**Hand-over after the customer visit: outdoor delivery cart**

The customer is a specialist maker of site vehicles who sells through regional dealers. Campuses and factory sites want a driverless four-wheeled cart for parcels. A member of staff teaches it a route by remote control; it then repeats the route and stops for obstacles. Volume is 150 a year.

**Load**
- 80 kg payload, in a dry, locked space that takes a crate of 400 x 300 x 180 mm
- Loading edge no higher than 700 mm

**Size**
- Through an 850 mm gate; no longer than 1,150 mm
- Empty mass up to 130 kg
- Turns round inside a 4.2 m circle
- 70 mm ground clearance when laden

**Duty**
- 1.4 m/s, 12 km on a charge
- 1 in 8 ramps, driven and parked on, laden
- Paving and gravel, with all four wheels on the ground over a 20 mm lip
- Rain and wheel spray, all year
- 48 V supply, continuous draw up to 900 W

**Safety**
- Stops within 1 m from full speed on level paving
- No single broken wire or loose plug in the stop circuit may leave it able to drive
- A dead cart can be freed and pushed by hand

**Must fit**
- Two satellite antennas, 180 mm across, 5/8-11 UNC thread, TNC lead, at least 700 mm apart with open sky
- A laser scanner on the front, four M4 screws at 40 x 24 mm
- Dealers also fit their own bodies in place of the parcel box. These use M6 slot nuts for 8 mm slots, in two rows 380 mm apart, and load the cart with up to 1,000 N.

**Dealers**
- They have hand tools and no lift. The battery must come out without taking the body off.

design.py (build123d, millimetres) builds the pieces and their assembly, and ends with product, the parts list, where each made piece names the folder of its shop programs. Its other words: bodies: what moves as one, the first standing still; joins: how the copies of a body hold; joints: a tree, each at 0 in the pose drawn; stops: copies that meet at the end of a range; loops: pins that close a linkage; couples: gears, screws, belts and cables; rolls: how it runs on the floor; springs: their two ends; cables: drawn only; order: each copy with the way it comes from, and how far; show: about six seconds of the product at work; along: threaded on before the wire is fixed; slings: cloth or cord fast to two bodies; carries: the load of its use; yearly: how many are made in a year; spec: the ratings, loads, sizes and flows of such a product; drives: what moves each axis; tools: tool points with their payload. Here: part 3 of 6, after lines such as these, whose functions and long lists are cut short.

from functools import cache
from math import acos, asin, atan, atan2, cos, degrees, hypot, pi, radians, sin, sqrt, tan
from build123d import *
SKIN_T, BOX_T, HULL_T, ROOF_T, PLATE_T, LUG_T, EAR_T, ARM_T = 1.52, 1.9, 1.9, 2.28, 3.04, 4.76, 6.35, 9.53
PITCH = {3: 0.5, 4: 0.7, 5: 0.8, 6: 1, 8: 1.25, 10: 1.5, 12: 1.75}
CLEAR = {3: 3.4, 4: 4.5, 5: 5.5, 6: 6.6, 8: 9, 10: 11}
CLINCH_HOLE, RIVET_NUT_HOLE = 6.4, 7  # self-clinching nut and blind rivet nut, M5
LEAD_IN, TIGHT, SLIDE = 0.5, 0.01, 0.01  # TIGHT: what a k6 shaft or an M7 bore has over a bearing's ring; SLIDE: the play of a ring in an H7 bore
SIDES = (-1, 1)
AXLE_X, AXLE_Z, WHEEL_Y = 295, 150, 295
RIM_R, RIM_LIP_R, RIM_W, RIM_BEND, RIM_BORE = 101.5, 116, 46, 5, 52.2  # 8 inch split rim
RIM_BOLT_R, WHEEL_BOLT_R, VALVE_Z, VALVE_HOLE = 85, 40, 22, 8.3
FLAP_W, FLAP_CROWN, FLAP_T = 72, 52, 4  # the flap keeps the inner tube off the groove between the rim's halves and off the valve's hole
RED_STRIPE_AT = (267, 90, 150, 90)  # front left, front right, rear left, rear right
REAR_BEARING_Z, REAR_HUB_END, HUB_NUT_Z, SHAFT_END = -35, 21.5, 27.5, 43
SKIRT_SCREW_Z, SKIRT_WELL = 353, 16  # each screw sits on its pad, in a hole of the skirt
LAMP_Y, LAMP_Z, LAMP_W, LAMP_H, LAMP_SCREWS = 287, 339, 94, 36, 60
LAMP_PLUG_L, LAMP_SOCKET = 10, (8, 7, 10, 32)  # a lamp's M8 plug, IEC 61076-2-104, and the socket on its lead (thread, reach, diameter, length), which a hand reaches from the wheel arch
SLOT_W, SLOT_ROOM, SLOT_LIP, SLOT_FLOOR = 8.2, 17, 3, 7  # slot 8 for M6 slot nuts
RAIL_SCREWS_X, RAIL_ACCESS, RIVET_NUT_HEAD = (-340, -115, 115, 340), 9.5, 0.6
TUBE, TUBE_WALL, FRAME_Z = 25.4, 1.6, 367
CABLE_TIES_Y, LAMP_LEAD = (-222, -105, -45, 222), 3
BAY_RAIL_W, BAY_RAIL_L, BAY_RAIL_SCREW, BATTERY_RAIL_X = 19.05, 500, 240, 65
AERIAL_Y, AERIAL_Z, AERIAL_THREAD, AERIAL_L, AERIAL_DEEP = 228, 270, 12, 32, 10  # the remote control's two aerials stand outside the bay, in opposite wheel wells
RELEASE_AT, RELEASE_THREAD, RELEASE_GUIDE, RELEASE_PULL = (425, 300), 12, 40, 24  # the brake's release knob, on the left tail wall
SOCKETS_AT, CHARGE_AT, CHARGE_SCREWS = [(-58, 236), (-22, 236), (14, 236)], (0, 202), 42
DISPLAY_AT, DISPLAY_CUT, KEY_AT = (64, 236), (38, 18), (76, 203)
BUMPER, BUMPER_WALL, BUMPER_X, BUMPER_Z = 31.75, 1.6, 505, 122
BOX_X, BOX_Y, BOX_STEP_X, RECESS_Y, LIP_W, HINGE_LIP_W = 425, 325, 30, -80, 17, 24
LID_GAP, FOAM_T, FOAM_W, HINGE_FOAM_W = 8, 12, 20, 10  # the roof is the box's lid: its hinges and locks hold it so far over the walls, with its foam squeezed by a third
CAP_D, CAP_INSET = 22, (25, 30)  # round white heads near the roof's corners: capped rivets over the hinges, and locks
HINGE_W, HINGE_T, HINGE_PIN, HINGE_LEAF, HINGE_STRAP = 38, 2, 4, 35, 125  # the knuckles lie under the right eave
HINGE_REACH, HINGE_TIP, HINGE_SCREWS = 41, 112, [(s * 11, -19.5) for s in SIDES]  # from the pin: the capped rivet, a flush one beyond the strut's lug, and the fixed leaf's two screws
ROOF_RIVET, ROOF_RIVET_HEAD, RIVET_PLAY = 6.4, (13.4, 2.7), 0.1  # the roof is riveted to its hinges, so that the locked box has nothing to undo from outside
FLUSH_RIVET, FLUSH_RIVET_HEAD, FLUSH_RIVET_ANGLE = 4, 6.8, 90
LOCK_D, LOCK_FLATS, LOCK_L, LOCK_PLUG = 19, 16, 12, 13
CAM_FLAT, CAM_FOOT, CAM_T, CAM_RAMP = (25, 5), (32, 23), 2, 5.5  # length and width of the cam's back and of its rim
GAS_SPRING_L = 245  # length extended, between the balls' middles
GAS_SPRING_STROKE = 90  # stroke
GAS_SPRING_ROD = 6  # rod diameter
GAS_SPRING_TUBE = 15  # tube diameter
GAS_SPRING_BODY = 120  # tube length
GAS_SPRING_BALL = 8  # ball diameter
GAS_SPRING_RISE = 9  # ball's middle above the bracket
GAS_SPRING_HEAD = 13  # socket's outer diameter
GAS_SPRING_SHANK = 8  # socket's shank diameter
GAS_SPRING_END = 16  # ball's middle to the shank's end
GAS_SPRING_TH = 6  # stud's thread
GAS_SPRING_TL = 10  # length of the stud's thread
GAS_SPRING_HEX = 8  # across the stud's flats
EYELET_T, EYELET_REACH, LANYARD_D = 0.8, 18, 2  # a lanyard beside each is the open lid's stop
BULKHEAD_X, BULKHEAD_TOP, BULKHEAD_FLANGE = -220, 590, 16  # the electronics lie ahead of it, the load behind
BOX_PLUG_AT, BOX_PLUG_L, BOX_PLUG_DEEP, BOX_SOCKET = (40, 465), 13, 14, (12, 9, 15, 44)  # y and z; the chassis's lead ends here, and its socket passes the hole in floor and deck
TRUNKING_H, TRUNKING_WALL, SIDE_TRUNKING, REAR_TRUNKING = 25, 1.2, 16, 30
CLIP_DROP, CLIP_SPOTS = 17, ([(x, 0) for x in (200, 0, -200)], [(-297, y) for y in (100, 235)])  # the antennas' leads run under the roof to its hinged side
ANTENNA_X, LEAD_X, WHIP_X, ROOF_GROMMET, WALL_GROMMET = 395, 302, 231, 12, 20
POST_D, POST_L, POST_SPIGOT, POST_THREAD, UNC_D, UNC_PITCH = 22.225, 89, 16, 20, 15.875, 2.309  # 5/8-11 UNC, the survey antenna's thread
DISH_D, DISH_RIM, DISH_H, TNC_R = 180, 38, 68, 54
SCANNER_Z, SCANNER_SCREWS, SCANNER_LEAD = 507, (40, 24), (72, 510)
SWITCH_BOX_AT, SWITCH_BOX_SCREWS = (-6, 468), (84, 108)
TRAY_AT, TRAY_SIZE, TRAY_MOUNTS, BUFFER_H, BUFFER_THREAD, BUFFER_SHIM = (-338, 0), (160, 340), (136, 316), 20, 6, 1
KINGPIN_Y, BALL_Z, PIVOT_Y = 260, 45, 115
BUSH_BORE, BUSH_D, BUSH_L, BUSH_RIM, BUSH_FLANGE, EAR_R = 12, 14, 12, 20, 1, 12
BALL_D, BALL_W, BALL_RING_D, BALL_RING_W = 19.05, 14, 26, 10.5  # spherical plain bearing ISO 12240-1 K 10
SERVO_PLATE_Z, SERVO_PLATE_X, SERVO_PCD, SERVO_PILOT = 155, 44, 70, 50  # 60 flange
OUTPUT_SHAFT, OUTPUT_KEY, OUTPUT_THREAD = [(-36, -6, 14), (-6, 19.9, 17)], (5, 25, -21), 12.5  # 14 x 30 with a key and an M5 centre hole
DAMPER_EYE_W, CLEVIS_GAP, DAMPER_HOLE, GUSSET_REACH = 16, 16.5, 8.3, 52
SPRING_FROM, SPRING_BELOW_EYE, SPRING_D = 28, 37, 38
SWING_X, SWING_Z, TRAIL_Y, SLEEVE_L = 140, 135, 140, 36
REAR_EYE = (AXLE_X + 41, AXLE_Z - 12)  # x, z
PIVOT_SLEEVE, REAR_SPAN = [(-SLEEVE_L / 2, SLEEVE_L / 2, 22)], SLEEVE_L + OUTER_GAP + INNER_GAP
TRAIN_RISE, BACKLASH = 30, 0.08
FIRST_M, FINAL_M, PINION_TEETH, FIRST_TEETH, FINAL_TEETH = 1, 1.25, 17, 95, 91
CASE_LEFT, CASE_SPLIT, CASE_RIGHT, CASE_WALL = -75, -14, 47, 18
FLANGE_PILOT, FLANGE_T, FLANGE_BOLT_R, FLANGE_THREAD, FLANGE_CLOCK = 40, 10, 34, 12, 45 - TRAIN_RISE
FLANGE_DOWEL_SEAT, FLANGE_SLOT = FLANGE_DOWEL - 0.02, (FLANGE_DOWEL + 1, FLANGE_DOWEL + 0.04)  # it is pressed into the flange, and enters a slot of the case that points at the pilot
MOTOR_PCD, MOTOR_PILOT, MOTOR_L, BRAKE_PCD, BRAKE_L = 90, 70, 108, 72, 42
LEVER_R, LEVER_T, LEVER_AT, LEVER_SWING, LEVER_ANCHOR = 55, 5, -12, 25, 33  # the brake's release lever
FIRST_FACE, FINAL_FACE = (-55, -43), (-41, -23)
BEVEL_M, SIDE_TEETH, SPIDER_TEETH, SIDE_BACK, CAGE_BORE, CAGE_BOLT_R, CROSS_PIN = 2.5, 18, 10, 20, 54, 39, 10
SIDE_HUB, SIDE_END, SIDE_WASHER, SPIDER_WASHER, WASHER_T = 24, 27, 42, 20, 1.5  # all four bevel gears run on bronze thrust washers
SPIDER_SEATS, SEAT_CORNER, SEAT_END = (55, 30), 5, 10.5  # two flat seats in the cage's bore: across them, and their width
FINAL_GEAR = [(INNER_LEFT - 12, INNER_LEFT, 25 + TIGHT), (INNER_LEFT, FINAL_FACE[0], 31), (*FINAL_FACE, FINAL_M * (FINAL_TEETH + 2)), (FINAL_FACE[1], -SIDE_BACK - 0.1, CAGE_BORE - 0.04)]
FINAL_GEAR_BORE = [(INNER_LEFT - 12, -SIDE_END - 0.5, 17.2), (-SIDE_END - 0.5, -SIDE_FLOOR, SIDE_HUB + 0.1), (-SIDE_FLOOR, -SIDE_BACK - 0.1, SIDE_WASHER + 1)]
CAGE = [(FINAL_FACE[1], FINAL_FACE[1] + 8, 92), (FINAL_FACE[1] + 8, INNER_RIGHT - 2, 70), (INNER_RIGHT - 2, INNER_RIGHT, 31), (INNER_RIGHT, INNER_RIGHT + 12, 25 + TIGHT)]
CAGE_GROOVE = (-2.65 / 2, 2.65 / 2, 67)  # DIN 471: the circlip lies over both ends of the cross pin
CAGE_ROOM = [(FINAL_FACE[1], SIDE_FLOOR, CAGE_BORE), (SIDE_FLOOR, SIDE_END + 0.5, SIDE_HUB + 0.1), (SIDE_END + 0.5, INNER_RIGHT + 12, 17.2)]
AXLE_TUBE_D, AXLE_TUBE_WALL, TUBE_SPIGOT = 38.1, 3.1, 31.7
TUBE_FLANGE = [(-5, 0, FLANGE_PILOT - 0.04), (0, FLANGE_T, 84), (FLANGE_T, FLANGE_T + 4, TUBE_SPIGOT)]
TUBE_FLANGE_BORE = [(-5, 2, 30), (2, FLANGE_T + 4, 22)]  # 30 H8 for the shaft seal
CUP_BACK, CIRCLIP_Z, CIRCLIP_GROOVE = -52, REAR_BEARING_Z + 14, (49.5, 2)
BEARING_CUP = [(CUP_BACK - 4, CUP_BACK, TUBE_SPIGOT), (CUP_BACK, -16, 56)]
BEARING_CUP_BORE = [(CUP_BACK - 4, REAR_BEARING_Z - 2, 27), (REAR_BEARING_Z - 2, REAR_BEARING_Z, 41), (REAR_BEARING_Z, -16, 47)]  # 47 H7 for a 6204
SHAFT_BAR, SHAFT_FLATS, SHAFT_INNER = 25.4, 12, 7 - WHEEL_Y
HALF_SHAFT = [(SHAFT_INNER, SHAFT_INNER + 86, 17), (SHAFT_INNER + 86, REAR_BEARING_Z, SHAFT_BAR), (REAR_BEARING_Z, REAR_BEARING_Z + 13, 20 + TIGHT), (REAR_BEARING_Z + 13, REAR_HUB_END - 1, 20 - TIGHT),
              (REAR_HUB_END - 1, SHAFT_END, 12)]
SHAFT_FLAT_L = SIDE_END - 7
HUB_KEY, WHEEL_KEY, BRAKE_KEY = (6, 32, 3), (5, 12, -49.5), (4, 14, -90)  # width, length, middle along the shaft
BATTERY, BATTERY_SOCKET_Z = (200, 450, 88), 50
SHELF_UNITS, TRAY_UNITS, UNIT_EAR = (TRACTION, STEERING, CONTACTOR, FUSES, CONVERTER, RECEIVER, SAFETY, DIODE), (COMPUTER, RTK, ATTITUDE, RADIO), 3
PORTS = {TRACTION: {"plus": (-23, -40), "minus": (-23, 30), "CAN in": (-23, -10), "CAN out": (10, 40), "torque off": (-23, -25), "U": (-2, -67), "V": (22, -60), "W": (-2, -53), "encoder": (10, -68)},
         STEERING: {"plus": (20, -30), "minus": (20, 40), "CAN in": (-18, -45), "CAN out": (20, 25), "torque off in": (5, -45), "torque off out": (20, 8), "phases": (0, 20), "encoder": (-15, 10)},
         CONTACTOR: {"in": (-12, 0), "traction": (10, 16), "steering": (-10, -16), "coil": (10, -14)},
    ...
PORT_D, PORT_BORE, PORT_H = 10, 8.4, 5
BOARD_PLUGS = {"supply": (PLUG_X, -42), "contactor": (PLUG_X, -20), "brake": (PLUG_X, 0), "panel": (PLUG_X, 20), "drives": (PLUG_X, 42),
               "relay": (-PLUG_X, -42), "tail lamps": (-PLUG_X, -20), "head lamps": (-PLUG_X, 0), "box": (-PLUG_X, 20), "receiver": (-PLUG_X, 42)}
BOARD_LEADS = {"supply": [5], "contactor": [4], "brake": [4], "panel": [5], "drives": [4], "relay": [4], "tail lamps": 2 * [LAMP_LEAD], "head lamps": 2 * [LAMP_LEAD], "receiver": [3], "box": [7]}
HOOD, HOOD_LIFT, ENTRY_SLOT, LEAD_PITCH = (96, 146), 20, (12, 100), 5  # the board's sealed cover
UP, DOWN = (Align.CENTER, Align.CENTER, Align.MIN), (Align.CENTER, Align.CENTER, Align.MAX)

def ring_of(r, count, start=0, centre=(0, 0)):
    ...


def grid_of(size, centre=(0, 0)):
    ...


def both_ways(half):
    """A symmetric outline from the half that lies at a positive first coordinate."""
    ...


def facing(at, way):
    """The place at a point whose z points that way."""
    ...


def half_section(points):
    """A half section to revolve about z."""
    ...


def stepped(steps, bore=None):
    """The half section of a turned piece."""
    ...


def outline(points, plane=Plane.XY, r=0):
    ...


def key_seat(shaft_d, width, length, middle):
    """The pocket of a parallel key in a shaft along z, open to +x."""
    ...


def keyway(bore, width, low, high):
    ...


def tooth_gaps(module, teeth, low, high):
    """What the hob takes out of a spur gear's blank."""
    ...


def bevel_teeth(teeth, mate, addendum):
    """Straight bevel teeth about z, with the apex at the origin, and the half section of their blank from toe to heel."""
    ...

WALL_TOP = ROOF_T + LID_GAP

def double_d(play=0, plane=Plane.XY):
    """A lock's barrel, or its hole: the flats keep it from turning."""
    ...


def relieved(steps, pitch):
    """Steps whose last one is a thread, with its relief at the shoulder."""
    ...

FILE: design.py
def make_final_gear():  # it is also the lid of the differential's cage
    with BuildPart() as gear:
        revolve(stepped(FINAL_GEAR, FINAL_GEAR_BORE), Axis.Z)
        add(tooth_gaps(FINAL_M, FINAL_TEETH, *FINAL_FACE), mode=Mode.SUBTRACT)
        with Locations(*[(*p, FINAL_FACE[0]) for p in ring_of(CAGE_BOLT_R, 4, 45)]):
            Hole(CLEAR[6] / 2)
            Hole(11 / 2, 6.5)
    return gear.part


def spider_seats():
    with BuildSketch(Plane.XY.offset(SEAT_END)) as seats:
        RectangleRounded(*SPIDER_SEATS, SEAT_CORNER)
    return seats.sketch


def make_differential_cage():
    with BuildPart() as cage:
        revolve(stepped(CAGE, CAGE_ROOM), Axis.Z)
        revolve(half_section([(r, z) for z, r in both_ways([(CAGE_GROOVE[1], CAGE_GROOVE[2] / 2), (CAGE_GROOVE[1], CAGE[0][2] / 2)])]), Axis.Z, mode=Mode.SUBTRACT)
        extrude(spider_seats(), amount=FINAL_FACE[1] - SEAT_END, mode=Mode.SUBTRACT)
        with PolarLocations(CAGE_BOLT_R, 4, 45):
            Hole(6 / 2)
        with Locations(facing((0, 0, 0), (1, 0, 0))):
            Hole(CROSS_PIN / 2)  # H7 for the cross pin
    return cage.part


def make_tube_flange():
    with BuildPart() as flange:
        revolve(stepped(TUBE_FLANGE, TUBE_FLANGE_BORE), Axis.Z)
        with PolarLocations(FLANGE_BOLT_R, 4, 45):
            Hole(CLEAR[6] / 2)
        with Locations((FLANGE_BOLT_R, 0)):
            Hole(FLANGE_DOWEL_SEAT / 2)  # reamed, tight on the dowel
    return flange.part


def axle_tube_length(case_face):
    return WHEEL_Y + CUP_BACK - abs(case_face) - FLANGE_T


def axle_tube(case_face):
    with BuildPart() as tube:
        Cylinder(AXLE_TUBE_D / 2, axle_tube_length(case_face), align=UP)
        Hole(AXLE_TUBE_D / 2 - AXLE_TUBE_WALL)
    return tube.part


def make_left_axle_tube():
    return axle_tube(CASE_LEFT)


def make_right_axle_tube():
    return axle_tube(CASE_RIGHT)


def make_bearing_cup():
    with BuildPart() as cup:
        revolve(stepped(BEARING_CUP, BEARING_CUP_BORE), Axis.Z)
        with Locations((0, 0, CIRCLIP_Z)):
            Cylinder(CIRCLIP_GROOVE[0] / 2, CIRCLIP_GROOVE[1], align=UP, mode=Mode.SUBTRACT)  # DIN 472
    return cup.part


def make_half_shaft():
    with BuildPart() as shaft:
        revolve(stepped(relieved(HALF_SHAFT, PITCH[12])), Axis.Z)
        add(key_seat(20, *HUB_KEY), mode=Mode.SUBTRACT)
        with Locations(*[(s * (SHAFT_FLATS / 2 + 5), 0, SHAFT_INNER) for s in SIDES]):
            Box(10, 20, SHAFT_FLAT_L + 0.3, align=UP, mode=Mode.SUBTRACT)  # two flats drive in the side gear
        for z, way in ((SHAFT_INNER, -1), (SHAFT_END, 1)):
            with Locations((0, 0, z - way * 3.5 / 2)):
                Cone(*(0, 2)[::way], 3.5, mode=Mode.SUBTRACT)  # centres
    return shaft.part


def make_trailing_arm():
    pivot, eye = Vector(SWING_X - AXLE_X, SWING_Z - AXLE_Z), Vector(REAR_EYE) - Vector(AXLE_X, AXLE_Z)
    with BuildPart() as arm:
        with BuildSketch():
            Circle(26)
            for end, width in ((pivot, 32), (eye, 24)):
                SlotCenterPoint(end / 2, end, width)
            for at, d in ((Vector(), AXLE_TUBE_D + 0.3), (pivot, PIVOT_SLEEVE[0][2] + 0.3), (eye, DAMPER_HOLE)):
                with Locations(at):
                    Circle(d / 2, mode=Mode.SUBTRACT)
        extrude(amount=LUG_T / 2, both=True)
    return arm.part


def make_pivot_sleeve():
    with BuildPart() as sleeve:
        revolve(stepped(PIVOT_SLEEVE), Axis.Z)
        Hole(BUSH_D / 2)  # H7 for two flanged bushes
    return sleeve.part


# ================================================================ standard parts
def shank(d, length, top=0):
    return [(d / 2, top), (d / 2, top + 0.6 - length), (d / 2 - 0.6, top - length), (0, top - length)]


def hexagon(across_flats, z=0):
    with BuildSketch(Plane.XY.offset(z)) as shape:
        RegularPolygon(across_flats / 2, 6, major_radius=False)
    return shape.sketch


@cache
def cap_screw(d, length):
    head, key = {3: (5.5, 2.5), 4: (7, 3), 5: (8.5, 4), 6: (10, 5), 8: (13, 6), 10: (16, 8)}[d]
    with BuildPart() as screw:
        revolve(half_section([(0, d), (head / 2 - 0.09 * d, d), (head / 2, 0.9 * d), (head / 2, 0), *shank(d, length)]), Axis.Z)
        extrude(hexagon(key, d), amount=-0.55 * d, mode=Mode.SUBTRACT)
    return screw.part


BUTTON_HEAD = {3: (5.7, 2), 4: (7.6, 2.5), 5: (9.5, 3), 6: (10.5, 4)}


@cache
def button_screw(d, length):
    (head, key), h = BUTTON_HEAD[d], 0.55 * d
    with BuildPart() as screw:
        revolve(half_section([(0, h), (0.6 * key, h), (0.36 * head, 0.72 * h), (0.45 * head, 0.4 * h), (head / 2, 0.15 * h), (head / 2, 0), *shank(d, length)]), Axis.Z)
        extrude(hexagon(key, h), amount=-0.6 * h, mode=Mode.SUBTRACT)
    return screw.part


def make_tie_rod_bolt():  # its low hexagon head passes under the upper wishbone
    flats, h = 16, 6.4
    with BuildPart() as bolt:
        extrude(hexagon(flats), amount=h)
        revolve(half_section([(0, 0), (flats / 2, 0), (flats / 2 + 1.25, 1), (flats / 2 + 1.25, h - 1), (flats / 2, h), (0, h)]), Axis.Z, mode=Mode.INTERSECT)
        revolve(half_section([(0, 0), *shank(10, 30)]), Axis.Z)
    return bolt.part


def make_wheel_bolt():
    with BuildPart() as bolt:
        extrude(hexagon(13), amount=8.1)
        revolve(half_section([(0, 2.3), (6.4, 2.3), (9, 1.2), (9, 0), *shank(8, 16)]), Axis.Z)
    return bolt.part


@cache
def nut(d, across_flats, h, collar=0):
    with BuildPart() as part:
        extrude(hexagon(across_flats), amount=h)
        if collar:
            with Locations((0, 0, h)):
                Cone(0.47 * across_flats, 0.4 * across_flats, collar, align=UP)
        Hole(d / 2)
    return part.part


@cache
def ring(bore, d, h):
    with BuildPart() as part:
        Cylinder(d / 2, h, align=UP)
        Hole(bore / 2)
    return part.part


def dowel(d, length):
    with BuildPart() as pin:
        Cylinder(d / 2, length, align=UP)
        chamfer(pin.edges().filter_by(GeomType.CIRCLE), d / 10)
    return pin.part


def parallel_key(shaft_d, width, length, middle):
    return key_seat(shaft_d, width, length, middle)


RING_EDGE = 0.4


def inner_ring(bore, d, width):
    r, race, middle = bore / 2, (bore + 0.32 * (d - bore)) / 2, width / 2
    with BuildPart() as part:
        revolve(half_section([(r + RING_EDGE, 0), (race, 0), (race, middle - 2), (race - 1, middle - 1), (race - 1, middle + 1), (race, middle + 2), (race, width),
                         (r + RING_EDGE, width), (r, width - RING_EDGE), (r, RING_EDGE)]), Axis.Z)
    return part.part


def outer_ring(bore, d, width):
    """With its seals, which stand a little behind its faces, and its balls, which run in the inner ring's groove."""
    r, seal, land, middle = d / 2, (bore + 0.32 * (d - bore)) / 2 + 0.05, (bore + 0.72 * (d - bore)) / 2, width / 2
    half = [(seal - 1, 0.97), (seal, 1.97), (seal, middle - 0.3), (land, middle - 0.3), (land, middle), (r - RING_EDGE, middle), (r, middle - RING_EDGE)]
    with BuildPart() as part:
        revolve(half_section([(x, middle + z) for x, z in half] + [(x, middle - z) for x, z in half[::-1]]), Axis.Z)
    return part.part


def shaft_seal(bore, d):
    with BuildPart() as seal:
        revolve(half_section([(d / 2, 0), (d / 2, 7), (bore / 2 + 0.5, 7), (bore / 2, 2), (bore / 2 + 2, 1), (bore / 2 + 2, 5.5), (d / 2 - 1.5, 5.5), (d / 2 - 1.5, 0)]), Axis.Z)
    return seal.part


def make_circlip():
    with BuildPart() as clip:
        add(ring(42, CIRCLIP_GROOVE[0], 1.75))
        Box(30, 8, 4, align=(Align.MIN, Align.CENTER, Align.CENTER), mode=Mode.SUBTRACT)
    return clip.part


def make_cage_circlip():
    with BuildPart() as clip:
        with BuildSketch():
            with Locations((0, 1.3)):
                Circle(CAGE_GROOVE[2] / 2 + 5.3)
            Circle(CAGE_GROOVE[2] / 2, mode=Mode.SUBTRACT)
            Rectangle(7.7, CAGE_GROOVE[2], align=(Align.CENTER, Align.MAX), mode=Mode.SUBTRACT)
        extrude(amount=2.5 / 2, both=True)
    return clip.part


def make_pivot_bush():
    lead = 0.6
    with BuildPart() as bush:
        with Locations((0, 0, BUSH_FLANGE)):
            Cylinder(BUSH_D / 2, BUSH_L, align=DOWN)
        chamfer(bush.edges().filter_by(GeomType.CIRCLE).sort_by(Axis.Z)[0], lead, lead * tan(radians(20)), reference=bush.faces().filter_by(GeomType.CYLINDER)[0])
        Cylinder(BUSH_RIM / 2, BUSH_FLANGE, align=UP)
        Hole(BUSH_BORE / 2)
        fillet(bush.edges().filter_by(GeomType.CIRCLE).group_by(Axis.Z)[-1].sort_by(SortBy.RADIUS)[0], 0.9 * BUSH_FLANGE)  # the bend
        with Locations((0, -BUSH_RIM / 2, 0)):
            Box(0.2, BUSH_RIM, 3 * BUSH_L, mode=Mode.SUBTRACT)  # the joint
    return bush.part


ROD_END_D, ROD_END_TH, ROD_END_PITCH, ROD_END_B, ROD_END_C, ROD_END_HEAD, ROD_END_BALL, ROD_END_H, ROD_END_TL = 10, 10, PITCH[10], BALL_W, BALL_RING_W, 28, BALL_D, 48, 29


def make_rod_end_body():
    with BuildPart() as body:
        with Locations(Location((0, 0, 0), (90, 0, 0))):
            Cylinder(ROD_END_HEAD / 2, ROD_END_C)
        fillet(body.edges().filter_by(GeomType.CIRCLE), ROD_END_C * 0.15)
        with BuildSketch(Plane.XZ):  # half of the neck and stud, turned about z
            with BuildLine():
                Polyline((0, -ROD_END_BALL / 4 - ROD_END_HEAD / 4), (ROD_END_TH * 0.58, -ROD_END_BALL / 4 - ROD_END_HEAD / 4), (ROD_END_TH * 0.56, -ROD_END_HEAD / 2 - ROD_END_PITCH), (ROD_END_TH / 2, ROD_END_TL - ROD_END_H),
                         (ROD_END_TH / 2, ROD_END_PITCH - ROD_END_H), (ROD_END_TH / 2 - ROD_END_PITCH * 0.7, -ROD_END_H), (0, -ROD_END_H), close=True)
            make_face()
        revolve(axis=Axis.Z)
        with Locations(Location((0, ROD_END_C / 2, 0), (90, 0, 0)), Location((0, -ROD_END_C / 2, 0), (90, 0, 0))):
            Cylinder(ROD_END_BALL * 0.35 + ROD_END_HEAD * 0.15, ROD_END_C * 0.1, mode=Mode.SUBTRACT)  # the race lies a little below the eye's faces
        Sphere(ROD_END_BALL / 2 + 0.03, mode=Mode.SUBTRACT)
    return body.part


def make_rod_end_ball():
    with BuildPart() as ball:
        Sphere(ROD_END_BALL / 2)
        Box(ROD_END_BALL, ROD_END_B, ROD_END_BALL, mode=Mode.INTERSECT)
        with Locations(Location((0, 0, 0), (90, 0, 0))):
            Cylinder(ROD_END_D / 2, ROD_END_B, mode=Mode.SUBTRACT)
    return ball.part


def make_ball_joint_ring():
    with BuildPart() as race:
        Cylinder(BALL_RING_D / 2, BALL_RING_W)
        chamfer(race.edges().filter_by(GeomType.CIRCLE), RING_EDGE)
        with Locations((0, 0, -BALL_RING_W / 2), (0, 0, BALL_RING_W / 2)):
            Cylinder(BALL_D / 2 + 1, 1, mode=Mode.SUBTRACT)  # the liner lies a little below the ring's faces
        Sphere(BALL_D / 2 + 0.03, mode=Mode.SUBTRACT)
    return race.part


def make_tyre_valve():
    bend, inside, foot = 6, RIM_R - 9, RIM_R + FLAP_T + 1
    with BuildPart() as valve:
        with BuildLine(Plane.XZ):
            Line((foot, -VALVE_Z), (inside, -VALVE_Z))
            CenterArc((inside, -VALVE_Z - bend), bend, 90, 90)
            Line((inside - bend, -VALVE_Z - bend), (inside - bend, -RIM_W + 2))
        with BuildSketch(Plane((foot, 0, -VALVE_Z), z_dir=(1, 0, 0))):
            Circle(7.7 / 2)  # the 8V1 thread that a pump's chuck takes
        sweep()
    return valve.part


def make_rivet_nut():
    with BuildPart() as part:
        revolve(half_section([(2.8, RIVET_NUT_HEAD), (3.95, RIVET_NUT_HEAD), (3.95, 0), (RIVET_NUT_HOLE / 2, 0), (RIVET_NUT_HOLE / 2, -11.5), (3.1, -11.9), (2.5, -11.9), (2.5, -6.4), (2.8, -6.4)]), Axis.Z)
    return part.part


def make_cable_tie():
    """Round a cross tube and the lamps' lead, which lies on its +x side."""
    with BuildPart() as tie:
        with BuildSketch(Plane.XZ):
            with Locations((LAMP_LEAD / 2, 0)):
                RectangleRounded(TUBE + LAMP_LEAD + 2.6, TUBE + 2.6, 2 * TUBE_WALL + 1.3)
                RectangleRounded(TUBE + LAMP_LEAD, TUBE, 2 * TUBE_WALL, mode=Mode.SUBTRACT)
        extrude(amount=4.8 / 2, both=True)
        with Locations((-TUBE / 2, 0, 0)):
            Box(5.6, 7.9, 8, align=(Align.MAX, Align.CENTER, Align.CENTER))
    return tie.part


def make_slot_nut():
    with BuildPart() as part:
        Box(20, SLOT_ROOM - 1, 5.5, align=DOWN)
        Box(20, SLOT_W - 0.4, SLOT_LIP - 0.5, align=UP)
        Hole(6 / 2)
    return part.part


def make_clinch_nut():
    with BuildPart() as part:
        revolve(half_section([(2.5, -0.9), (CLINCH_HOLE / 2, -0.9), (CLINCH_HOLE / 2, 0), (4.35, 0), (4.35, 2), (2.5, 2)]), Axis.Z)
    return part.part


def make_clinch_stud():
    with BuildPart() as stud:
        revolve(half_section([(0, 0), (3, 0), (3, 7.4), (2.4, 8), (0, 8)]), Axis.Z)
    return stud.part


def make_rubber_mount():
    with BuildPart() as mount:
        Cylinder(10, BUFFER_H, align=UP)
        with Locations((0, 0, 0), (0, 0, BUFFER_H)):
            Cylinder(6 / 2, 2 * BUFFER_THREAD, mode=Mode.SUBTRACT)
    return mount.part

def standoff(lift):
    with BuildPart() as post:
        extrude(hexagon(5.5), amount=lift)
        Cylinder(3 / 2, 6, align=DOWN)
        with Locations((0, 0, lift)):
            Hole(3 / 2, 7)
    return post.part


def board_leads(name):
    """x and y on the board, and diameter, of each lead that leaves a plug."""
    (x, y), leads = BOARD_PLUGS[name], BOARD_LEADS[name]
    return [(x, y + LEAD_PITCH * (k - (len(leads) - 1) / 2), d) for k, d in enumerate(leads)]


def entry_bores(s):
    return [(y, d) for name in BOARD_PLUGS for x, y, d in board_leads(name) if s * x > 0]


def cable_entry(s):
    """A slit strip over a row of the board's plugs, which grips each lead in a bore of its own."""
    with BuildPart() as entry:
        for low, high, rim in ((0, 2, 2), (-BOX_T, 0, 0), (-BOX_T - 1.5, -BOX_T, 0.6)):
            with BuildSketch(Plane.XY.offset(low)):
                RectangleRounded(ENTRY_SLOT[0] + 2 * rim, ENTRY_SLOT[1] + 2 * rim, 2 + rim)
            extrude(amount=high - low)
        for y, d in entry_bores(s):
            with Locations((0, y)):
                Hole(d / 2)
    return entry.part


def trunking(depth, length):
    """Along x, with its back on y = 0."""
    with BuildPart() as duct:
        Box(length, depth, TRUNKING_H, align=(Align.MIN, Align.MAX, Align.CENTER))
        with Locations((0, -TRUNKING_WALL, 0)):
            Box(length, depth - 2 * TRUNKING_WALL, TRUNKING_H - 2 * TRUNKING_WALL, align=(Align.MIN, Align.MAX, Align.CENTER), mode=Mode.SUBTRACT)
    return duct.part


def make_side_trunking():
    return trunking(SIDE_TRUNKING, BOX_X - BOX_T - REAR_TRUNKING - BULKHEAD_X)


def make_rear_trunking():  # notched for the side trunking, and at its back for the switch box's grommet
    grommet_at = BOX_Y - BOX_T - SWITCH_BOX_AT[0]
    with BuildPart() as duct:
        add(trunking(REAR_TRUNKING, grommet_at + 18))
        for x, y, width in ((0, -REAR_TRUNKING, 2 * (SIDE_TRUNKING - TRUNKING_WALL)), (grommet_at, 0, WALL_GROMMET + 6)):
            with Locations((x, y, 0)):
                Box(width, 2 * TRUNKING_WALL, TRUNKING_H - 2 * TRUNKING_WALL, mode=Mode.SUBTRACT)
    return duct.part


def make_lead_clip():
    with BuildPart() as clip:
        Box(24, 24, 2, align=DOWN)
        Box(6, 4, CLIP_DROP, align=DOWN)
        with Locations((0, 0, -CLIP_DROP)):
            Box(6, 18, 7.6)
            Box(6, 15, 4.6, mode=Mode.SUBTRACT)
    return clip.part


def grommet(name):
    """A slit grommet that grips each of its cables in a bore of its own."""
    _, hole, t, bores = GROMMETS[name]
    r, (lip, barb) = hole / 2, (2.5, 1.2) if hole > ROOF_GROMMET else (1.5, 0.6)
    with BuildPart() as part:
        revolve(half_section([(0, lip), (r + lip / 2, lip), (r + lip, 0), (r, 0), (r, -t), (r + barb, -t), (r - 0.3, -t - 2.5), (0, -t - 2.5)]), Axis.Z)
        for x, y, d in bores.values():
            with Locations((x, y)):
                Hole(d / 2)
    return part.part


def head_cap(head, h, sunk=0):
    """A round cap over a head of that diameter and height, which bears so far below the face that the cap lies on."""
    r, room, boss = head / 2, h + 0.2 - sunk, SKIRT_WELL / 2 - 0.5
    foot = [(r, -sunk), (boss, -sunk), (boss, 0)] if sunk else [(r, 0)]
    with BuildPart() as cap:
        revolve(half_section([*foot, (CAP_D / 2, 0), (CAP_D / 2 - 0.7, 1.7), (CAP_D / 2 - 3, 3.5), (0, 4), (0, room), (r - 1, room), (r, room - h / 2)]), Axis.Z)
    return cap.part


def blind_rivet(d, head):
    """Sealed, and as it is set through roof and strap. head: its half section, from the axis to the shank."""
    back = -ROOF_T - HINGE_T
    with BuildPart() as rivet:
        revolve(half_section([*head, (d / 2, back), (0.65 * d, back), (0.72 * d, back - 0.35 * d), (d / 2, back - d), (0, back - d)]), Axis.Z)
    return rivet.part


def make_roof_rivet():
    (head, h), r = ROOF_RIVET_HEAD, ROOF_RIVET / 2
    return blind_rivet(ROOF_RIVET, [(0, h), (0.3 * head, 0.8 * h), (head / 2, 0.35 * h), (head / 2, 0), (r, 0)])


def make_flush_rivet():
    r, head = FLUSH_RIVET / 2, FLUSH_RIVET_HEAD / 2
    return blind_rivet(FLUSH_RIVET, [(0, 0), (head, 0), (r, (r - head) / tan(radians(FLUSH_RIVET_ANGLE / 2)))])


def make_bumper_plug():
    with BuildPart() as plug:
        with BuildSketch():
            RectangleRounded(BUMPER + 1, BUMPER + 3, 3)
        extrude(amount=5)
        with BuildSketch():
            RectangleRounded(BUMPER - 2 * BUMPER_WALL, BUMPER - 2 * BUMPER_WALL, BUMPER_WALL)
            Rectangle(BUMPER - 9, BUMPER - 9, mode=Mode.SUBTRACT)
        extrude(amount=-14)
    return plug.part


def make_breather():
    with BuildPart() as plug:
        extrude(hexagon(13), amount=5)
        Cone(5, 4, 10, align=UP)
        Cylinder(8 / 2, 9, align=DOWN)
        Hole(1, 9.5)
    return plug.part


# ================================================================ bought units
def damper_eye(z, bore=8.1):
    with BuildPart() as eye:
        with Locations(facing((0, 0, z), (1, 0, 0))):
            Cylinder(11, DAMPER_EYE_W - 0.2)
            Hole(bore / 2)
    return eye.part


def piston_at(damper):
    return damper[0] - damper[2] - 53


def damper_rod(damper, bore=8.1):
    piston = piston_at(damper)
    with BuildPart() as rod:
        add(damper_eye(0, bore))
        revolve(half_section([(0, 8), (7, 8), (7, SPRING_FROM - 4), (21, SPRING_FROM - 4), (21, SPRING_FROM), (9, SPRING_FROM), (9, 38), (5, 38),  # seat and bump stop
                              (5, piston), (9.95, piston), (9.95, piston + 6), (0, piston + 6)]), Axis.Z)
    return rod.part


def damper_body(damper):
    length, droop, bump, _ = damper
    mouth, floor, seat = 38 + bump, piston_at(damper) - droop, length - SPRING_BELOW_EYE
    with BuildPart() as body:
        add(damper_eye(length))
        revolve(half_section([(5.05, mouth), (12, mouth), (12, seat), (21, seat), (21, seat + 7), (12, seat + 7), (12, length - 22), (7, length - 18), (7, length - 8), (0, length - 8),
                              (0, seat - 3), (10, seat - 3), (10, floor), (5.05, floor)]), Axis.Z)
    return body.part


def damper_spring(damper, coils):
    (length, _, _, wire), (close, wide), r = damper, coils, (SPRING_D - damper[3]) / 2
    shut, steps = wire + 0.15, round(12 * sum(coils))
    pitch = (length - SPRING_BELOW_EYE - SPRING_FROM - wire - close * shut) / wide
    turns = [sum(coils) * k / steps for k in range(steps + 1)]
    with BuildPart() as spring:
        with BuildLine():
            coil = Spline([(r * cos(2 * pi * n), r * sin(2 * pi * n), SPRING_FROM + wire / 2 + shut * min(n, close) + pitch * max(n - close, 0)) for n in turns])
        with BuildSketch(Plane(coil @ 0, z_dir=coil % 0)):
            Circle(wire / 2)
        sweep(is_frenet=True)
    return spring.part


def make_side_gear():
    teeth, blank = bevel_teeth(SIDE_TEETH, SPIDER_TEETH, 0.7)
    with BuildPart() as gear:
        revolve(half_section([(0, 9), (12, 9), *blank, (blank[-1][0], SIDE_BACK), (SIDE_HUB / 2, SIDE_BACK), (SIDE_HUB / 2, SIDE_END - LEAD_IN), (SIDE_HUB / 2 - LEAD_IN, SIDE_END), (0, SIDE_END)]), Axis.Z)
        add(teeth, mode=Mode.INTERSECT)
        with BuildSketch():
            Circle(17.04 / 2)
            Rectangle(SHAFT_FLATS + 0.04, 20, mode=Mode.INTERSECT)
        extrude(amount=SIDE_END, mode=Mode.SUBTRACT)
    return gear.part


def make_spider_gear():
    teeth, blank = bevel_teeth(SPIDER_TEETH, SIDE_TEETH, 1.05)
    back = SPIDER_SEATS[0] / 2 - WASHER_T - 0.1
    with BuildPart() as gear:
        revolve(half_section([(0, blank[0][1]), *blank, (blank[-1][0], back), (0, back)]), Axis.Z)
        add(teeth, mode=Mode.INTERSECT)
        Hole(CROSS_PIN / 2 + 0.03)
    return gear.part


def make_traction_motor():
    with BuildPart() as case:
        with BuildSketch():
            RectangleRounded(80, 80, 8)
        extrude(amount=7)
        with BuildSketch(Plane.XY.offset(7)):
            Rectangle(78, 78)
            with PolarLocations(MOTOR_PCD / 2 + 8, 4, 45):
                Circle(14, mode=Mode.SUBTRACT)
            Circle(47, mode=Mode.INTERSECT)
        extrude(amount=MOTOR_L - 7)
        Cylinder(MOTOR_PILOT / 2 - 0.02, 2.8, align=DOWN)
        with Locations((0, 43, 32)):
            Box(26, 10, 26)  # phase connector
        with PolarLocations(MOTOR_PCD / 2, 4, 45):
            Hole(CLEAR[5] / 2, 7)
        Hole(14.2 / 2)
        with Locations((0, 0, MOTOR_L / 2)):
            Cylinder(20.4, MOTOR_L - 40, mode=Mode.SUBTRACT)
    return case.part


def make_traction_rotor():
    with BuildPart() as rotor:
        revolve(stepped([(-30, 22, 14), (22, MOTOR_L - 22, 40), (MOTOR_L - 22, MOTOR_L, 14), (MOTOR_L, MOTOR_L + 8, 6)]), Axis.Z)
        add(key_seat(14, 5, 16, -17))
    return rotor.part


def make_traction_encoder():
    with BuildPart() as encoder:
        Cylinder(22, 18, align=UP)
        fillet(encoder.edges().sort_by(Axis.Z)[-1], 3)
        Hole(4, 9)
    return encoder.part


BRAKE_AFT = Rot(0, 0, 180 + TRAIN_RISE)  # turns the brake's x toward the tail, and its y upward


def make_brake():
    with BuildPart() as body:
        Cylinder(87 / 2, BRAKE_L, align=UP)
        with Locations((0, 0, 6)):
            Cylinder(32, 6.2, align=UP, mode=Mode.SUBTRACT)  # the disc runs between flange and armature, shut in by the housing
        Cylinder(12.5, BRAKE_L - 14, align=UP, mode=Mode.SUBTRACT)
        with Locations((0, 0, BRAKE_L)):
            Hole(12.1 / 2, 10)  # the lever's sealed spindle
        with PolarLocations(BRAKE_PCD / 2, 3):
            Hole(4.3 / 2)
        with Locations(BRAKE_AFT * Pos(LEVER_R + 6, LEVER_ANCHOR, BRAKE_L - 8)):  # the cable's anchor
            Box(42, 6, 8, align=(Align.MAX, Align.CENTER, Align.MIN))
            Box(12, 6, 17, align=(Align.MAX, Align.CENTER, Align.MIN))
        with Locations(BRAKE_AFT * facing((LEVER_R, LEVER_ANCHOR, BRAKE_L + LEVER_T / 2), (0, 1, 0))):
            Cylinder(2.6, 8, mode=Mode.SUBTRACT)
    return body.part


def make_brake_lever():  # its ball ramp draws the armature off the disc, and works a switch
    with BuildPart() as lever:
        with BuildSketch(Plane.XY.offset(0.2)):
            Circle(14)
            SlotCenterPoint((LEVER_R / 2, 0), (LEVER_R, 0), 10)
        extrude(amount=LEVER_T - 0.2)
        with Locations((0, 0, 0.2)):
            Cylinder(12 / 2, 10, align=DOWN)
    return lever.part


def make_release_guide():
    with BuildPart() as guide:
        revolve(stepped([(-RELEASE_GUIDE, -12, 10), (-12, 0, RELEASE_THREAD), (0, 3, 20)]), Axis.Z)
        Hole(6.1 / 2)
    return guide.part


def make_release_knob():
    with BuildPart() as knob:
        revolve(half_section([(0, 4 - RELEASE_GUIDE), (3, 4 - RELEASE_GUIDE), (3, 3), (6, 3), (6, 12), (14, 15), (14, 20), (11, 23), (0, 23)]), Axis.Z)
    return knob.part


def hinge_leaf(s, reach, knuckles):
    """The lower or upper leaf of the shut hinge, whose pin lies along x."""
    with BuildPart() as leaf:
        with Locations((0, 0, s * (LID_GAP - HINGE_T) / 2)):
            Box(HINGE_W, reach, HINGE_T, align=(Align.CENTER, Align.MAX, Align.CENTER))
        with Locations(Rot(0, 90, 0)):
            Cylinder(LID_GAP / 2 + 0.3, HINGE_W, mode=Mode.SUBTRACT)
        for k in knuckles:
            with Locations((k * HINGE_W / 5, 0, 0)):
                Cylinder(LID_GAP / 2, HINGE_W / 5 - 0.15, rotation=(0, 90, 0))
                with Locations((0, 0, s * (LID_GAP - HINGE_T) / 2)):
                    Box(HINGE_W / 5 - 0.15, LID_GAP, HINGE_T, align=(Align.CENTER, Align.MAX, Align.CENTER))
    return leaf.part


def make_hinge_leaf():
    with BuildPart() as leaf:
        add(hinge_leaf(-1, HINGE_LEAF, (-2, 0, 2)))
        Cylinder(HINGE_PIN / 2, HINGE_W - 1, rotation=(0, 90, 0))
        with Locations(*HINGE_SCREWS):
            Hole(CLEAR[4] / 2)
    return leaf.part


def make_hinge_strap():
    with BuildPart() as strap:
        add(hinge_leaf(1, HINGE_STRAP, (-1, 1)))
        Cylinder(HINGE_PIN / 2 + 0.03, HINGE_W, rotation=(0, 90, 0), mode=Mode.SUBTRACT)
        for reach, d in ((HINGE_REACH, ROOF_RIVET), (HINGE_TIP, FLUSH_RIVET)):
            with Locations((0, -reach)):
                Hole((d + RIVET_PLAY) / 2)
        with Locations(*HINGE_SCREWS):
            Hole(8.5 / 2)  # the fixed leaf's screws go through here
    return strap.part


def make_lock_barrel():
    with BuildPart() as barrel:
        extrude(double_d(), amount=-LOCK_L)
        Cylinder(CAP_D / 2, 2.5, align=UP)
        chamfer(barrel.edges().group_by(Axis.Z)[-1], 1.2)
        Hole(LOCK_PLUG / 2 + 0.05)
    return barrel.part


CAM_Z = -WALL_TOP - BOX_T


def make_lock_plug():
    with BuildPart() as plug:
        with Locations((0, 0, 2.5)):
            Cylinder(LOCK_PLUG / 2, 2.5 - CAM_Z, align=DOWN)
            Box(2.3, 6.8, 3, mode=Mode.SUBTRACT)  # the keyway's shutter
    return plug.part


def make_lock_cam():  # with its screw; its wings and tip ride in under the wall's lip and draw the lid down into its foam
    with BuildPart() as cam:
        for top, mode in ((CAM_Z, Mode.ADD), (CAM_Z - CAM_T, Mode.SUBTRACT)):
            for size, z in ((CAM_FLAT, top), (CAM_FOOT, top - CAM_RAMP)):
                with BuildSketch(Plane((-LOCK_FLATS / 2, 0, z))):
                    Rectangle(*size, align=(Align.MIN, Align.CENTER))
            loft(mode=mode)
        extrude(hexagon(7, CAM_Z - CAM_T), amount=-3)
    return cam.part


def gas_spring_helper(x, way):
    with BuildPart() as socket:  # a ball socket at x, its shank pointing along way
        with Locations((x, 0, GAS_SPRING_RISE - 0.3 * GAS_SPRING_BALL)):
            Cylinder(GAS_SPRING_HEAD / 2, GAS_SPRING_BALL, align=(Align.CENTER, Align.CENTER, Align.MIN))
        fillet(socket.faces().sort_by(Axis.Z)[-1].edges(), 0.15 * GAS_SPRING_BALL)
        with Locations(Location((x + way * 0.4 * GAS_SPRING_HEAD, 0, GAS_SPRING_RISE), (0, 90 * way, 0))):
            Cylinder(GAS_SPRING_SHANK / 2, GAS_SPRING_END - 0.4 * GAS_SPRING_HEAD, align=(Align.CENTER, Align.CENTER, Align.MIN))
        with Locations((x, 0, GAS_SPRING_RISE)):
            Sphere(GAS_SPRING_BALL / 2 + 0.1, mode=Mode.SUBTRACT)
    return socket.part


def make_gas_spring_tube_stud():
    up, down = (Align.CENTER, Align.CENTER, Align.MIN), (Align.CENTER, Align.CENTER, Align.MAX)
    with BuildPart() as stud:
        with BuildSketch():
            RegularPolygon(GAS_SPRING_HEX / 2, 6, major_radius=False)
        extrude(amount=0.35 * GAS_SPRING_RISE)
        Cylinder(0.27 * GAS_SPRING_BALL, GAS_SPRING_RISE, align=up)
        Cylinder(GAS_SPRING_TH / 2, GAS_SPRING_TL, align=down)
        with Locations((0, 0, GAS_SPRING_RISE)):
            Sphere(GAS_SPRING_BALL / 2)
    return stud.part


def make_gas_spring_tube():
    with BuildPart() as tube:
        with Locations(Location((GAS_SPRING_END, 0, GAS_SPRING_RISE), (0, 90, 0))):
            Cylinder(GAS_SPRING_TUBE / 2, GAS_SPRING_BODY, align=(Align.CENTER, Align.CENTER, Align.MIN))
        fillet(tube.faces().sort_by(Axis.X)[0].edges(), 0.2 * GAS_SPRING_TUBE)
        fillet(tube.faces().sort_by(Axis.X)[-1].edges(), 0.1 * GAS_SPRING_TUBE)
        with Locations(Location((GAS_SPRING_END + GAS_SPRING_BODY - 0.6 * GAS_SPRING_TUBE, 0, GAS_SPRING_RISE), (0, 90, 0))):
            Torus(GAS_SPRING_TUBE / 2 + 0.6, 1.2, mode=Mode.SUBTRACT)  # the groove rolled in to hold the rod's guide
        with Locations(Location((GAS_SPRING_END + GAS_SPRING_BODY, 0, GAS_SPRING_RISE), (0, 90, 0))):
            Cylinder(GAS_SPRING_ROD / 2 + 0.1, GAS_SPRING_BODY - 6, align=(Align.CENTER, Align.CENTER, Align.MAX), mode=Mode.SUBTRACT)
        add(gas_spring_helper(0, 1))
    return tube.part


def make_gas_spring_rod():
    with BuildPart() as rod:
        with Locations(Location((GAS_SPRING_L - GAS_SPRING_END, 0, GAS_SPRING_RISE), (0, 90, 0))):
            Cylinder(GAS_SPRING_ROD / 2, GAS_SPRING_L - 2 * GAS_SPRING_END - 8 - GAS_SPRING_STROKE, align=(Align.CENTER, Align.CENTER, Align.MAX))  # its inner end stops short of the tube's end when pushed in
        add(gas_spring_helper(GAS_SPRING_L, -1))
    return rod.part


def make_gas_spring_rod_stud():
    with BuildPart() as stud:
        add(make_gas_spring_tube_stud().moved(Location((GAS_SPRING_L, 0, 0))))
    return stud.part


def make_lid_lanyard():  # slack, as it lies under the shut lid
    r, z = (STRUT_SHUT - 2 * EYELET_REACH) / 4, EYELET_T + LANYARD_D / 2
    with BuildPart() as lanyard:
        with BuildLine(Plane.XY.offset(z)) as wire:
            CenterArc((EYELET_REACH, r), r, -90, 90)
            CenterArc((STRUT_SHUT / 2, r), r, 180, -180)
            CenterArc((STRUT_SHUT - EYELET_REACH, r), r, 180, 90)
        with BuildSketch(Plane.YZ.offset(EYELET_REACH)):
            with Locations((0, z)):
                Circle(LANYARD_D / 2)
        sweep(path=wire.line)
        for end in (Location(), Pos(STRUT_SHUT, 0) * Rot(0, 0, 180)):
            with Locations(end):
                Cylinder(11 / 2, EYELET_T, align=UP)
                Box(EYELET_REACH - 2, 3, EYELET_T, align=(Align.MIN, Align.CENTER, Align.MIN))
                with Locations(facing((EYELET_REACH, 0, z), (1, 0, 0))):
                    Cylinder(1.5, 10, align=DOWN)
                Hole(6.4 / 2)
    return lanyard.part


def make_brake_disc():
    with BuildPart() as disc:
        with Locations((0, 0, 6.1)):
            Cylinder(31, 6, align=UP)
            Cylinder(12, 18, align=UP)
        Hole(11 / 2)
        add(keyway(11, BRAKE_KEY[0], 0, BRAKE_L), mode=Mode.SUBTRACT)
    return disc.part


def make_steering_servo():
    with BuildPart() as case:
        for low, high, size, r in ((0, 16, 60, 5), (16, 54, 58, 28), (54, 70, 60, 5), (70, 148, 59, 10), (148, 166, 50, 12)):  # reducer, motor, encoder
            with BuildSketch(Plane.XY.offset(low)):
                RectangleRounded(size, size, r)
            extrude(amount=high - low)
        Cylinder(SERVO_PILOT / 2, 3, align=DOWN)
        with Locations((33, 0, 128)):
            Box(10, 40, 18)  # connectors
        with PolarLocations(SERVO_PCD / 2, 4, 45):
            Hole(5 / 2, 10)
        Hole(17.1 / 2, 20)
    return case.part


def make_steering_output():
    with BuildPart() as shaft:
        revolve(stepped(OUTPUT_SHAFT), Axis.Z)
        add(key_seat(OUTPUT_SHAFT[0][2], *OUTPUT_KEY))
        with Locations(facing((0, 0, OUTPUT_SHAFT[0][0]), (0, 0, -1))):
            Hole(5 / 2, OUTPUT_THREAD)
    return shaft.part


def make_battery():
    with BuildPart() as pack:
        Box(*BATTERY, align=UP)
        fillet(pack.edges().filter_by(Axis.Y), 4)
        Box(BATTERY[0] - 20, 2 * BAY_RAIL_SCREW + 20, UNIT_EAR, align=UP)
        with GridLocations(2 * BATTERY_RAIL_X, 2 * BAY_RAIL_SCREW, 2, 2):
            Hole(CLEAR[5] / 2)
        with Locations((0, BATTERY[1] / 2, BATTERY_SOCKET_Z)):
            Box(84, 16, 22)  # keyed socket: plus, minus, the on/off loop and CAN
        with Locations((0, -BATTERY[1] / 2 - 12, BATTERY_SOCKET_Z)):
            Box(100, 28, 14)
            Box(80, 16, 14, mode=Mode.SUBTRACT)  # handle
    return pack.part


def module(unit, fins=0):
    """A sealed electric unit with a foot at each end and its keyed sockets on top."""
    _, _, width, length, height = unit
    with BuildPart() as case:
        Box(width, length, height, align=UP)
        fillet(case.edges().filter_by(Axis.Z), 3)
        Box(min(width - 8, 40), length + 24, UNIT_EAR, align=UP)
        with GridLocations(0, length + 12, 1, 2):
            Hole(CLEAR[4] / 2)
        if fins:
            with Locations((0, 0, UNIT_EAR + 2)):
                with GridLocations(width, (length - 12) / fins, 2, fins):
                    Box(8, 4, height, align=UP, mode=Mode.SUBTRACT)
        with BuildSketch(Plane.XY.offset(height)):
            with Locations(*PORTS[unit].values()):
                Circle(PORT_D / 2)
                Rectangle(2, PORT_D / 2 + 1.5, align=(Align.CENTER, Align.MIN))  # key
                Circle(PORT_BORE / 2, mode=Mode.SUBTRACT)
        extrude(amount=PORT_H)
    return case.part


def make_lamp_housing():
    with BuildPart() as housing:
        with BuildSketch():
            RectangleRounded(LAMP_W, LAMP_H, 9)
        extrude(amount=6.5)
        with BuildSketch(Plane.XY.offset(5.5)):
            RectangleRounded(LAMP_W - 7, LAMP_H - 7, 6)
        extrude(amount=1, mode=Mode.SUBTRACT)
        with GridLocations(LAMP_SCREWS, 0, 2, 1):
            Hole(4 / 2, 5)
        Cylinder(11 / 2, SKIN_T + 1, align=DOWN)
        Cylinder(LAMP_SOCKET[0] / 2, LAMP_PLUG_L, align=DOWN)
    return housing.part


def make_lamp_lens():
    with BuildPart() as lens:
        with BuildSketch(Plane.XY.offset(5.5)):
            RectangleRounded(LAMP_W - 7, LAMP_H - 7, 6)
        extrude(amount=2.5)
        with Locations((0, -5, 8), (0, 5, 8)):
            Box(LAMP_W - 16, 2, 2.4, mode=Mode.SUBTRACT)
    return lens.part


def make_antenna():
    r = DISH_D / 2
    with BuildPart() as dish:
        with BuildSketch(Plane.XZ):
            with BuildLine():
                Polyline((0, 0), (19, 0), (33, 24), (44, 29), (r - 4, DISH_RIM - 6), (r - 1, DISH_RIM - 3), (r - 1, DISH_RIM + 3))
                ThreePointArc((r - 1, DISH_RIM + 3), (r / 2, DISH_H - 6.5), (0, DISH_H))
                Line((0, DISH_H), (0, 0))
            make_face()
        revolve(axis=Axis.Z)
        extrude(outline(both_ways([(40, 5), (68, DISH_RIM - 5)]), Plane.YZ), amount=19, both=True, taper=8)  # a wedge-shaped rib on each side of the cone
        Hole(UNC_D / 2, 20)
        with Locations((TNC_R, 0, DISH_RIM - 5)):
            Cylinder(11, 13, align=DOWN)
            Cylinder(7, DISH_RIM - 9, align=DOWN)  # TNC socket, on its boss
    return dish.part


def make_whip():
    with BuildPart() as whip:
        revolve(half_section([(0, 285), (1.5, 285), (1.5, 278), (0.9, 278), (0.9, 204), (2.5, 202), (2.5, 190), (0.9, 188), (0.9, 100), (2.5, 98), (2.5, 88), (0.9, 86), (0.9, 52), (3, 50),
                         (5, 22), (10, 12), (18, 7), (18, 0), *shank(6, 10)]), Axis.Z)
    return whip.part


def make_dust_cap():
    with BuildPart() as cap:
        Cylinder(9, 12)
        fillet(cap.edges().filter_by(GeomType.CIRCLE), 3)
    return cap.part


SCANNER_GLAND = facing((-38, 9, 16), (-1, 0, 0))


def make_scanner():
    plan = lambda y, inset=0: outline(both_ways([(31 - inset, inset), (31 - inset, 56), (20, 72 - inset)]), Plane.XZ.offset(-y), 3)
    with BuildPart() as body:
        extrude(plan(21), amount=36, dir=(0, -1, 0))
        chamfer(body.edges().group_by(Axis.Y)[-1], 2.5)
        extrude(plan(-15, 0.8), amount=1, dir=(0, -1, 0))  # the seam between housing and base plate
        extrude(plan(-16), amount=5, dir=(0, -1, 0))
        with Locations((0, 21, 42)):
            Box(36, 2, 34, mode=Mode.SUBTRACT)  # sunk field in the top
        with Locations(SCANNER_GLAND):
            Cylinder(4.5, 8, align=DOWN)
        with Locations((0, 2, 72)):
            Box(32, 20, 1.6, mode=Mode.SUBTRACT)  # status panel, with its two lamps
        with Locations((-7, 6, 72), (7, 6, 72)):
            Cylinder(2, 1, align=DOWN)
        with Locations((-31, 3, 36), (31, 3, 36)):
            Box(1.6, 12, 26, mode=Mode.SUBTRACT)
        with GridLocations(*SCANNER_SCREWS, 2, 2):
            Hole(4 / 2, 8)
    return body.part


def make_scanner_window():
    with BuildPart() as window:
        with Locations(facing((0, -21, 37), (0, -1, 0))):
            Cone(29, 23, 48, align=UP)
        fillet(window.edges().sort_by(Axis.Y)[0], 4)
    return window.part


SWITCH_BOX = (106, 134, 53)


def make_switch_box():
    w, h, depth = SWITCH_BOX
    with BuildPart() as box:
        with BuildSketch():
            RectangleRounded(w, h, 8)
        extrude(amount=depth)
        with BuildSketch(Plane.XY.offset(8)):
            RectangleRounded(w - 6, h - 6, 5)
        extrude(amount=depth, mode=Mode.SUBTRACT)
        with Locations((0, 0, 8)):
            Box(54, 80, depth - 2, align=UP)  # main switch and two breakers
        with Locations((0, 0, depth + 6)):
            with GridLocations(18, 0, 3, 1):
                Box(10, 14, 10, align=UP)
        Hole(14, 14)
        with GridLocations(*SWITCH_BOX_SCREWS, 2, 2):
            Hole(4 / 2, 7)
    return box.part


def make_switch_box_lid():
    w, h, depth = SWITCH_BOX
    with BuildPart() as lid:
        with BuildSketch(Plane.XY.offset(depth)):
            RectangleRounded(w - 2, h - 2, 7)
        extrude(amount=25)
        chamfer(lid.edges().group_by(Axis.Z)[-1], 5)
        with BuildSketch(Plane.XY.offset(depth)):
            RectangleRounded(w - 8, h - 8, 4)
        extrude(amount=20, mode=Mode.SUBTRACT)
        with Locations(*[(*p, depth + 6) for p in grid_of((w, 0.55 * h))]):
            Box(7, 20, 12)  # hinges and latches
    return lid.part


def panel_device(thread, face, deep, threaded=12):
    """A round device for one panel hole: face is the half section of what stands in front of the panel."""
    with BuildPart() as body:
        revolve(half_section([*face, (thread / 2, 0), (thread / 2, -threaded), (thread / 2 - 1.5, -threaded), (thread / 2 - 1.5, -deep), (0, -deep)]), Axis.Z)
    return body.part


BUTTON_DEEP = 30


def make_push_button():
    return panel_device(22, [(0, 2.5), (8.5, 2.5), (8.5, 1.5), (9, 1.5), (9, 2.2), (11, 2.2), (12.5, 0.8), (12.5, 0)], BUTTON_DEEP, 16)


def make_remote_aerial():  # a quarter wave, with the bay's wall as its ground plane
    return panel_device(AERIAL_THREAD, [(0, AERIAL_L), (4, AERIAL_L), (6, AERIAL_L - 2), (8, 6), (10, 4), (10, 0)], AERIAL_DEEP, 8)


def make_box_plug():  # M12 A, IEC 61076-2-101
    return panel_device(16, [(0, BOX_PLUG_L), (12 / 2, BOX_PLUG_L), (12 / 2, 3), (10, 3), (10, 0)], BOX_PLUG_DEEP, 10)


def lead_socket(d, reach, across, length):
    """Moulded to its lead; its ring, drawn as one with it, screws so far over a plug's thread d."""
    r = across / 2
    with BuildPart() as socket:
        revolve(half_section([(d / 2, 0), (r, 0), (r, reach + 2), (r - 1, reach + 2), (r - 1, reach + 3), (r - 0.3, reach + 3), (r - 0.3, 0.7 * length), (0.6 * r, length), (0, length), (0, reach), (d / 2, reach)]), Axis.Z)
    return socket.part


def make_stop_head():
    with BuildPart() as head:
        with Locations((0, 0, 7)):
            Cylinder(9, 5, align=UP)
        with Locations((0, 0, 12)):
            Cylinder(18, 13, align=UP)
        fillet(head.edges().group_by(Axis.Z)[-1], 4)
        with Locations((0, 0, 25)):
            Hole(12.5, 1)  # the sunk face inside its rim
    return head.part


def make_charge_socket():
    with BuildPart() as socket:
        extrude(outline([(-32, 0), (0, -19), (32, 0), (0, 19)], r=6), amount=3)
        Cylinder(13, 9, align=UP)
        Cylinder(11.8, 22, align=DOWN)
        with GridLocations(CHARGE_SCREWS, 0, 2, 1):
            Hole(CLEAR[3] / 2)
    return socket.part


def make_display():
    w, h = DISPLAY_CUT
    with BuildPart() as display:
        Box(w + 4, h + 4, 2, align=UP)
        Box(w - 0.2, h - 0.2, 16, align=DOWN)
        extrude(outline(both_ways([(w / 2 + 0.4, -SKIN_T - 0.05), (w / 2 - 0.2, -7)]), Plane.XZ), amount=4, both=True)  # barbs
    return display.part


# ================================================================ where the copies stand
FLIP = Rot(180, 0, 0)
ENDS = [Rot(0, 0, 180), Location()]  # nose, tail


def across(x, y, z, s):
    """z points outward on side s."""
    return Pos(x, s * y, z) * Rot(-90 * s, 0, 0)


def upright(at, x_way):
    """For a plate: its x lies that way and its y points up."""
    return Location(Plane(at, x_way, Vector(x_way).cross(Vector(0, 0, 1))))


def strut(low, high, x_way):
    return Location(Plane(low, x_way, Vector(high) - Vector(low)))


def on(places, *moves):
    return [place * move for place in places for move in moves]


def at_z(points, z, turn=Location()):
    return [Pos(*p, z) * turn for p in points]


def faces_at(x):
    return facing((-x, 0, 0), (-1, 0, 0)), facing((x, 0, 0), (1, 0, 0))


AXLE_ENDS = [across(end * AXLE_X, WHEEL_Y, AXLE_Z, s) for end in SIDES for s in SIDES]
WHEELS = [place * Rot(0, 0, a) for place, a in zip(AXLE_ENDS, RED_STRIPE_AT)]
KNUCKLES = [Pos(-AXLE_X, s * KINGPIN_Y, AXLE_Z) * Rot(90 - 90 * s, 0, 0) for s in SIDES]
WISHBONES = [Pos(-AXLE_X, s * PIVOT_Y, AXLE_Z + up * BALL_Z) * Rot(0, 0, 90 - 90 * s) for s in SIDES for up in SIDES]
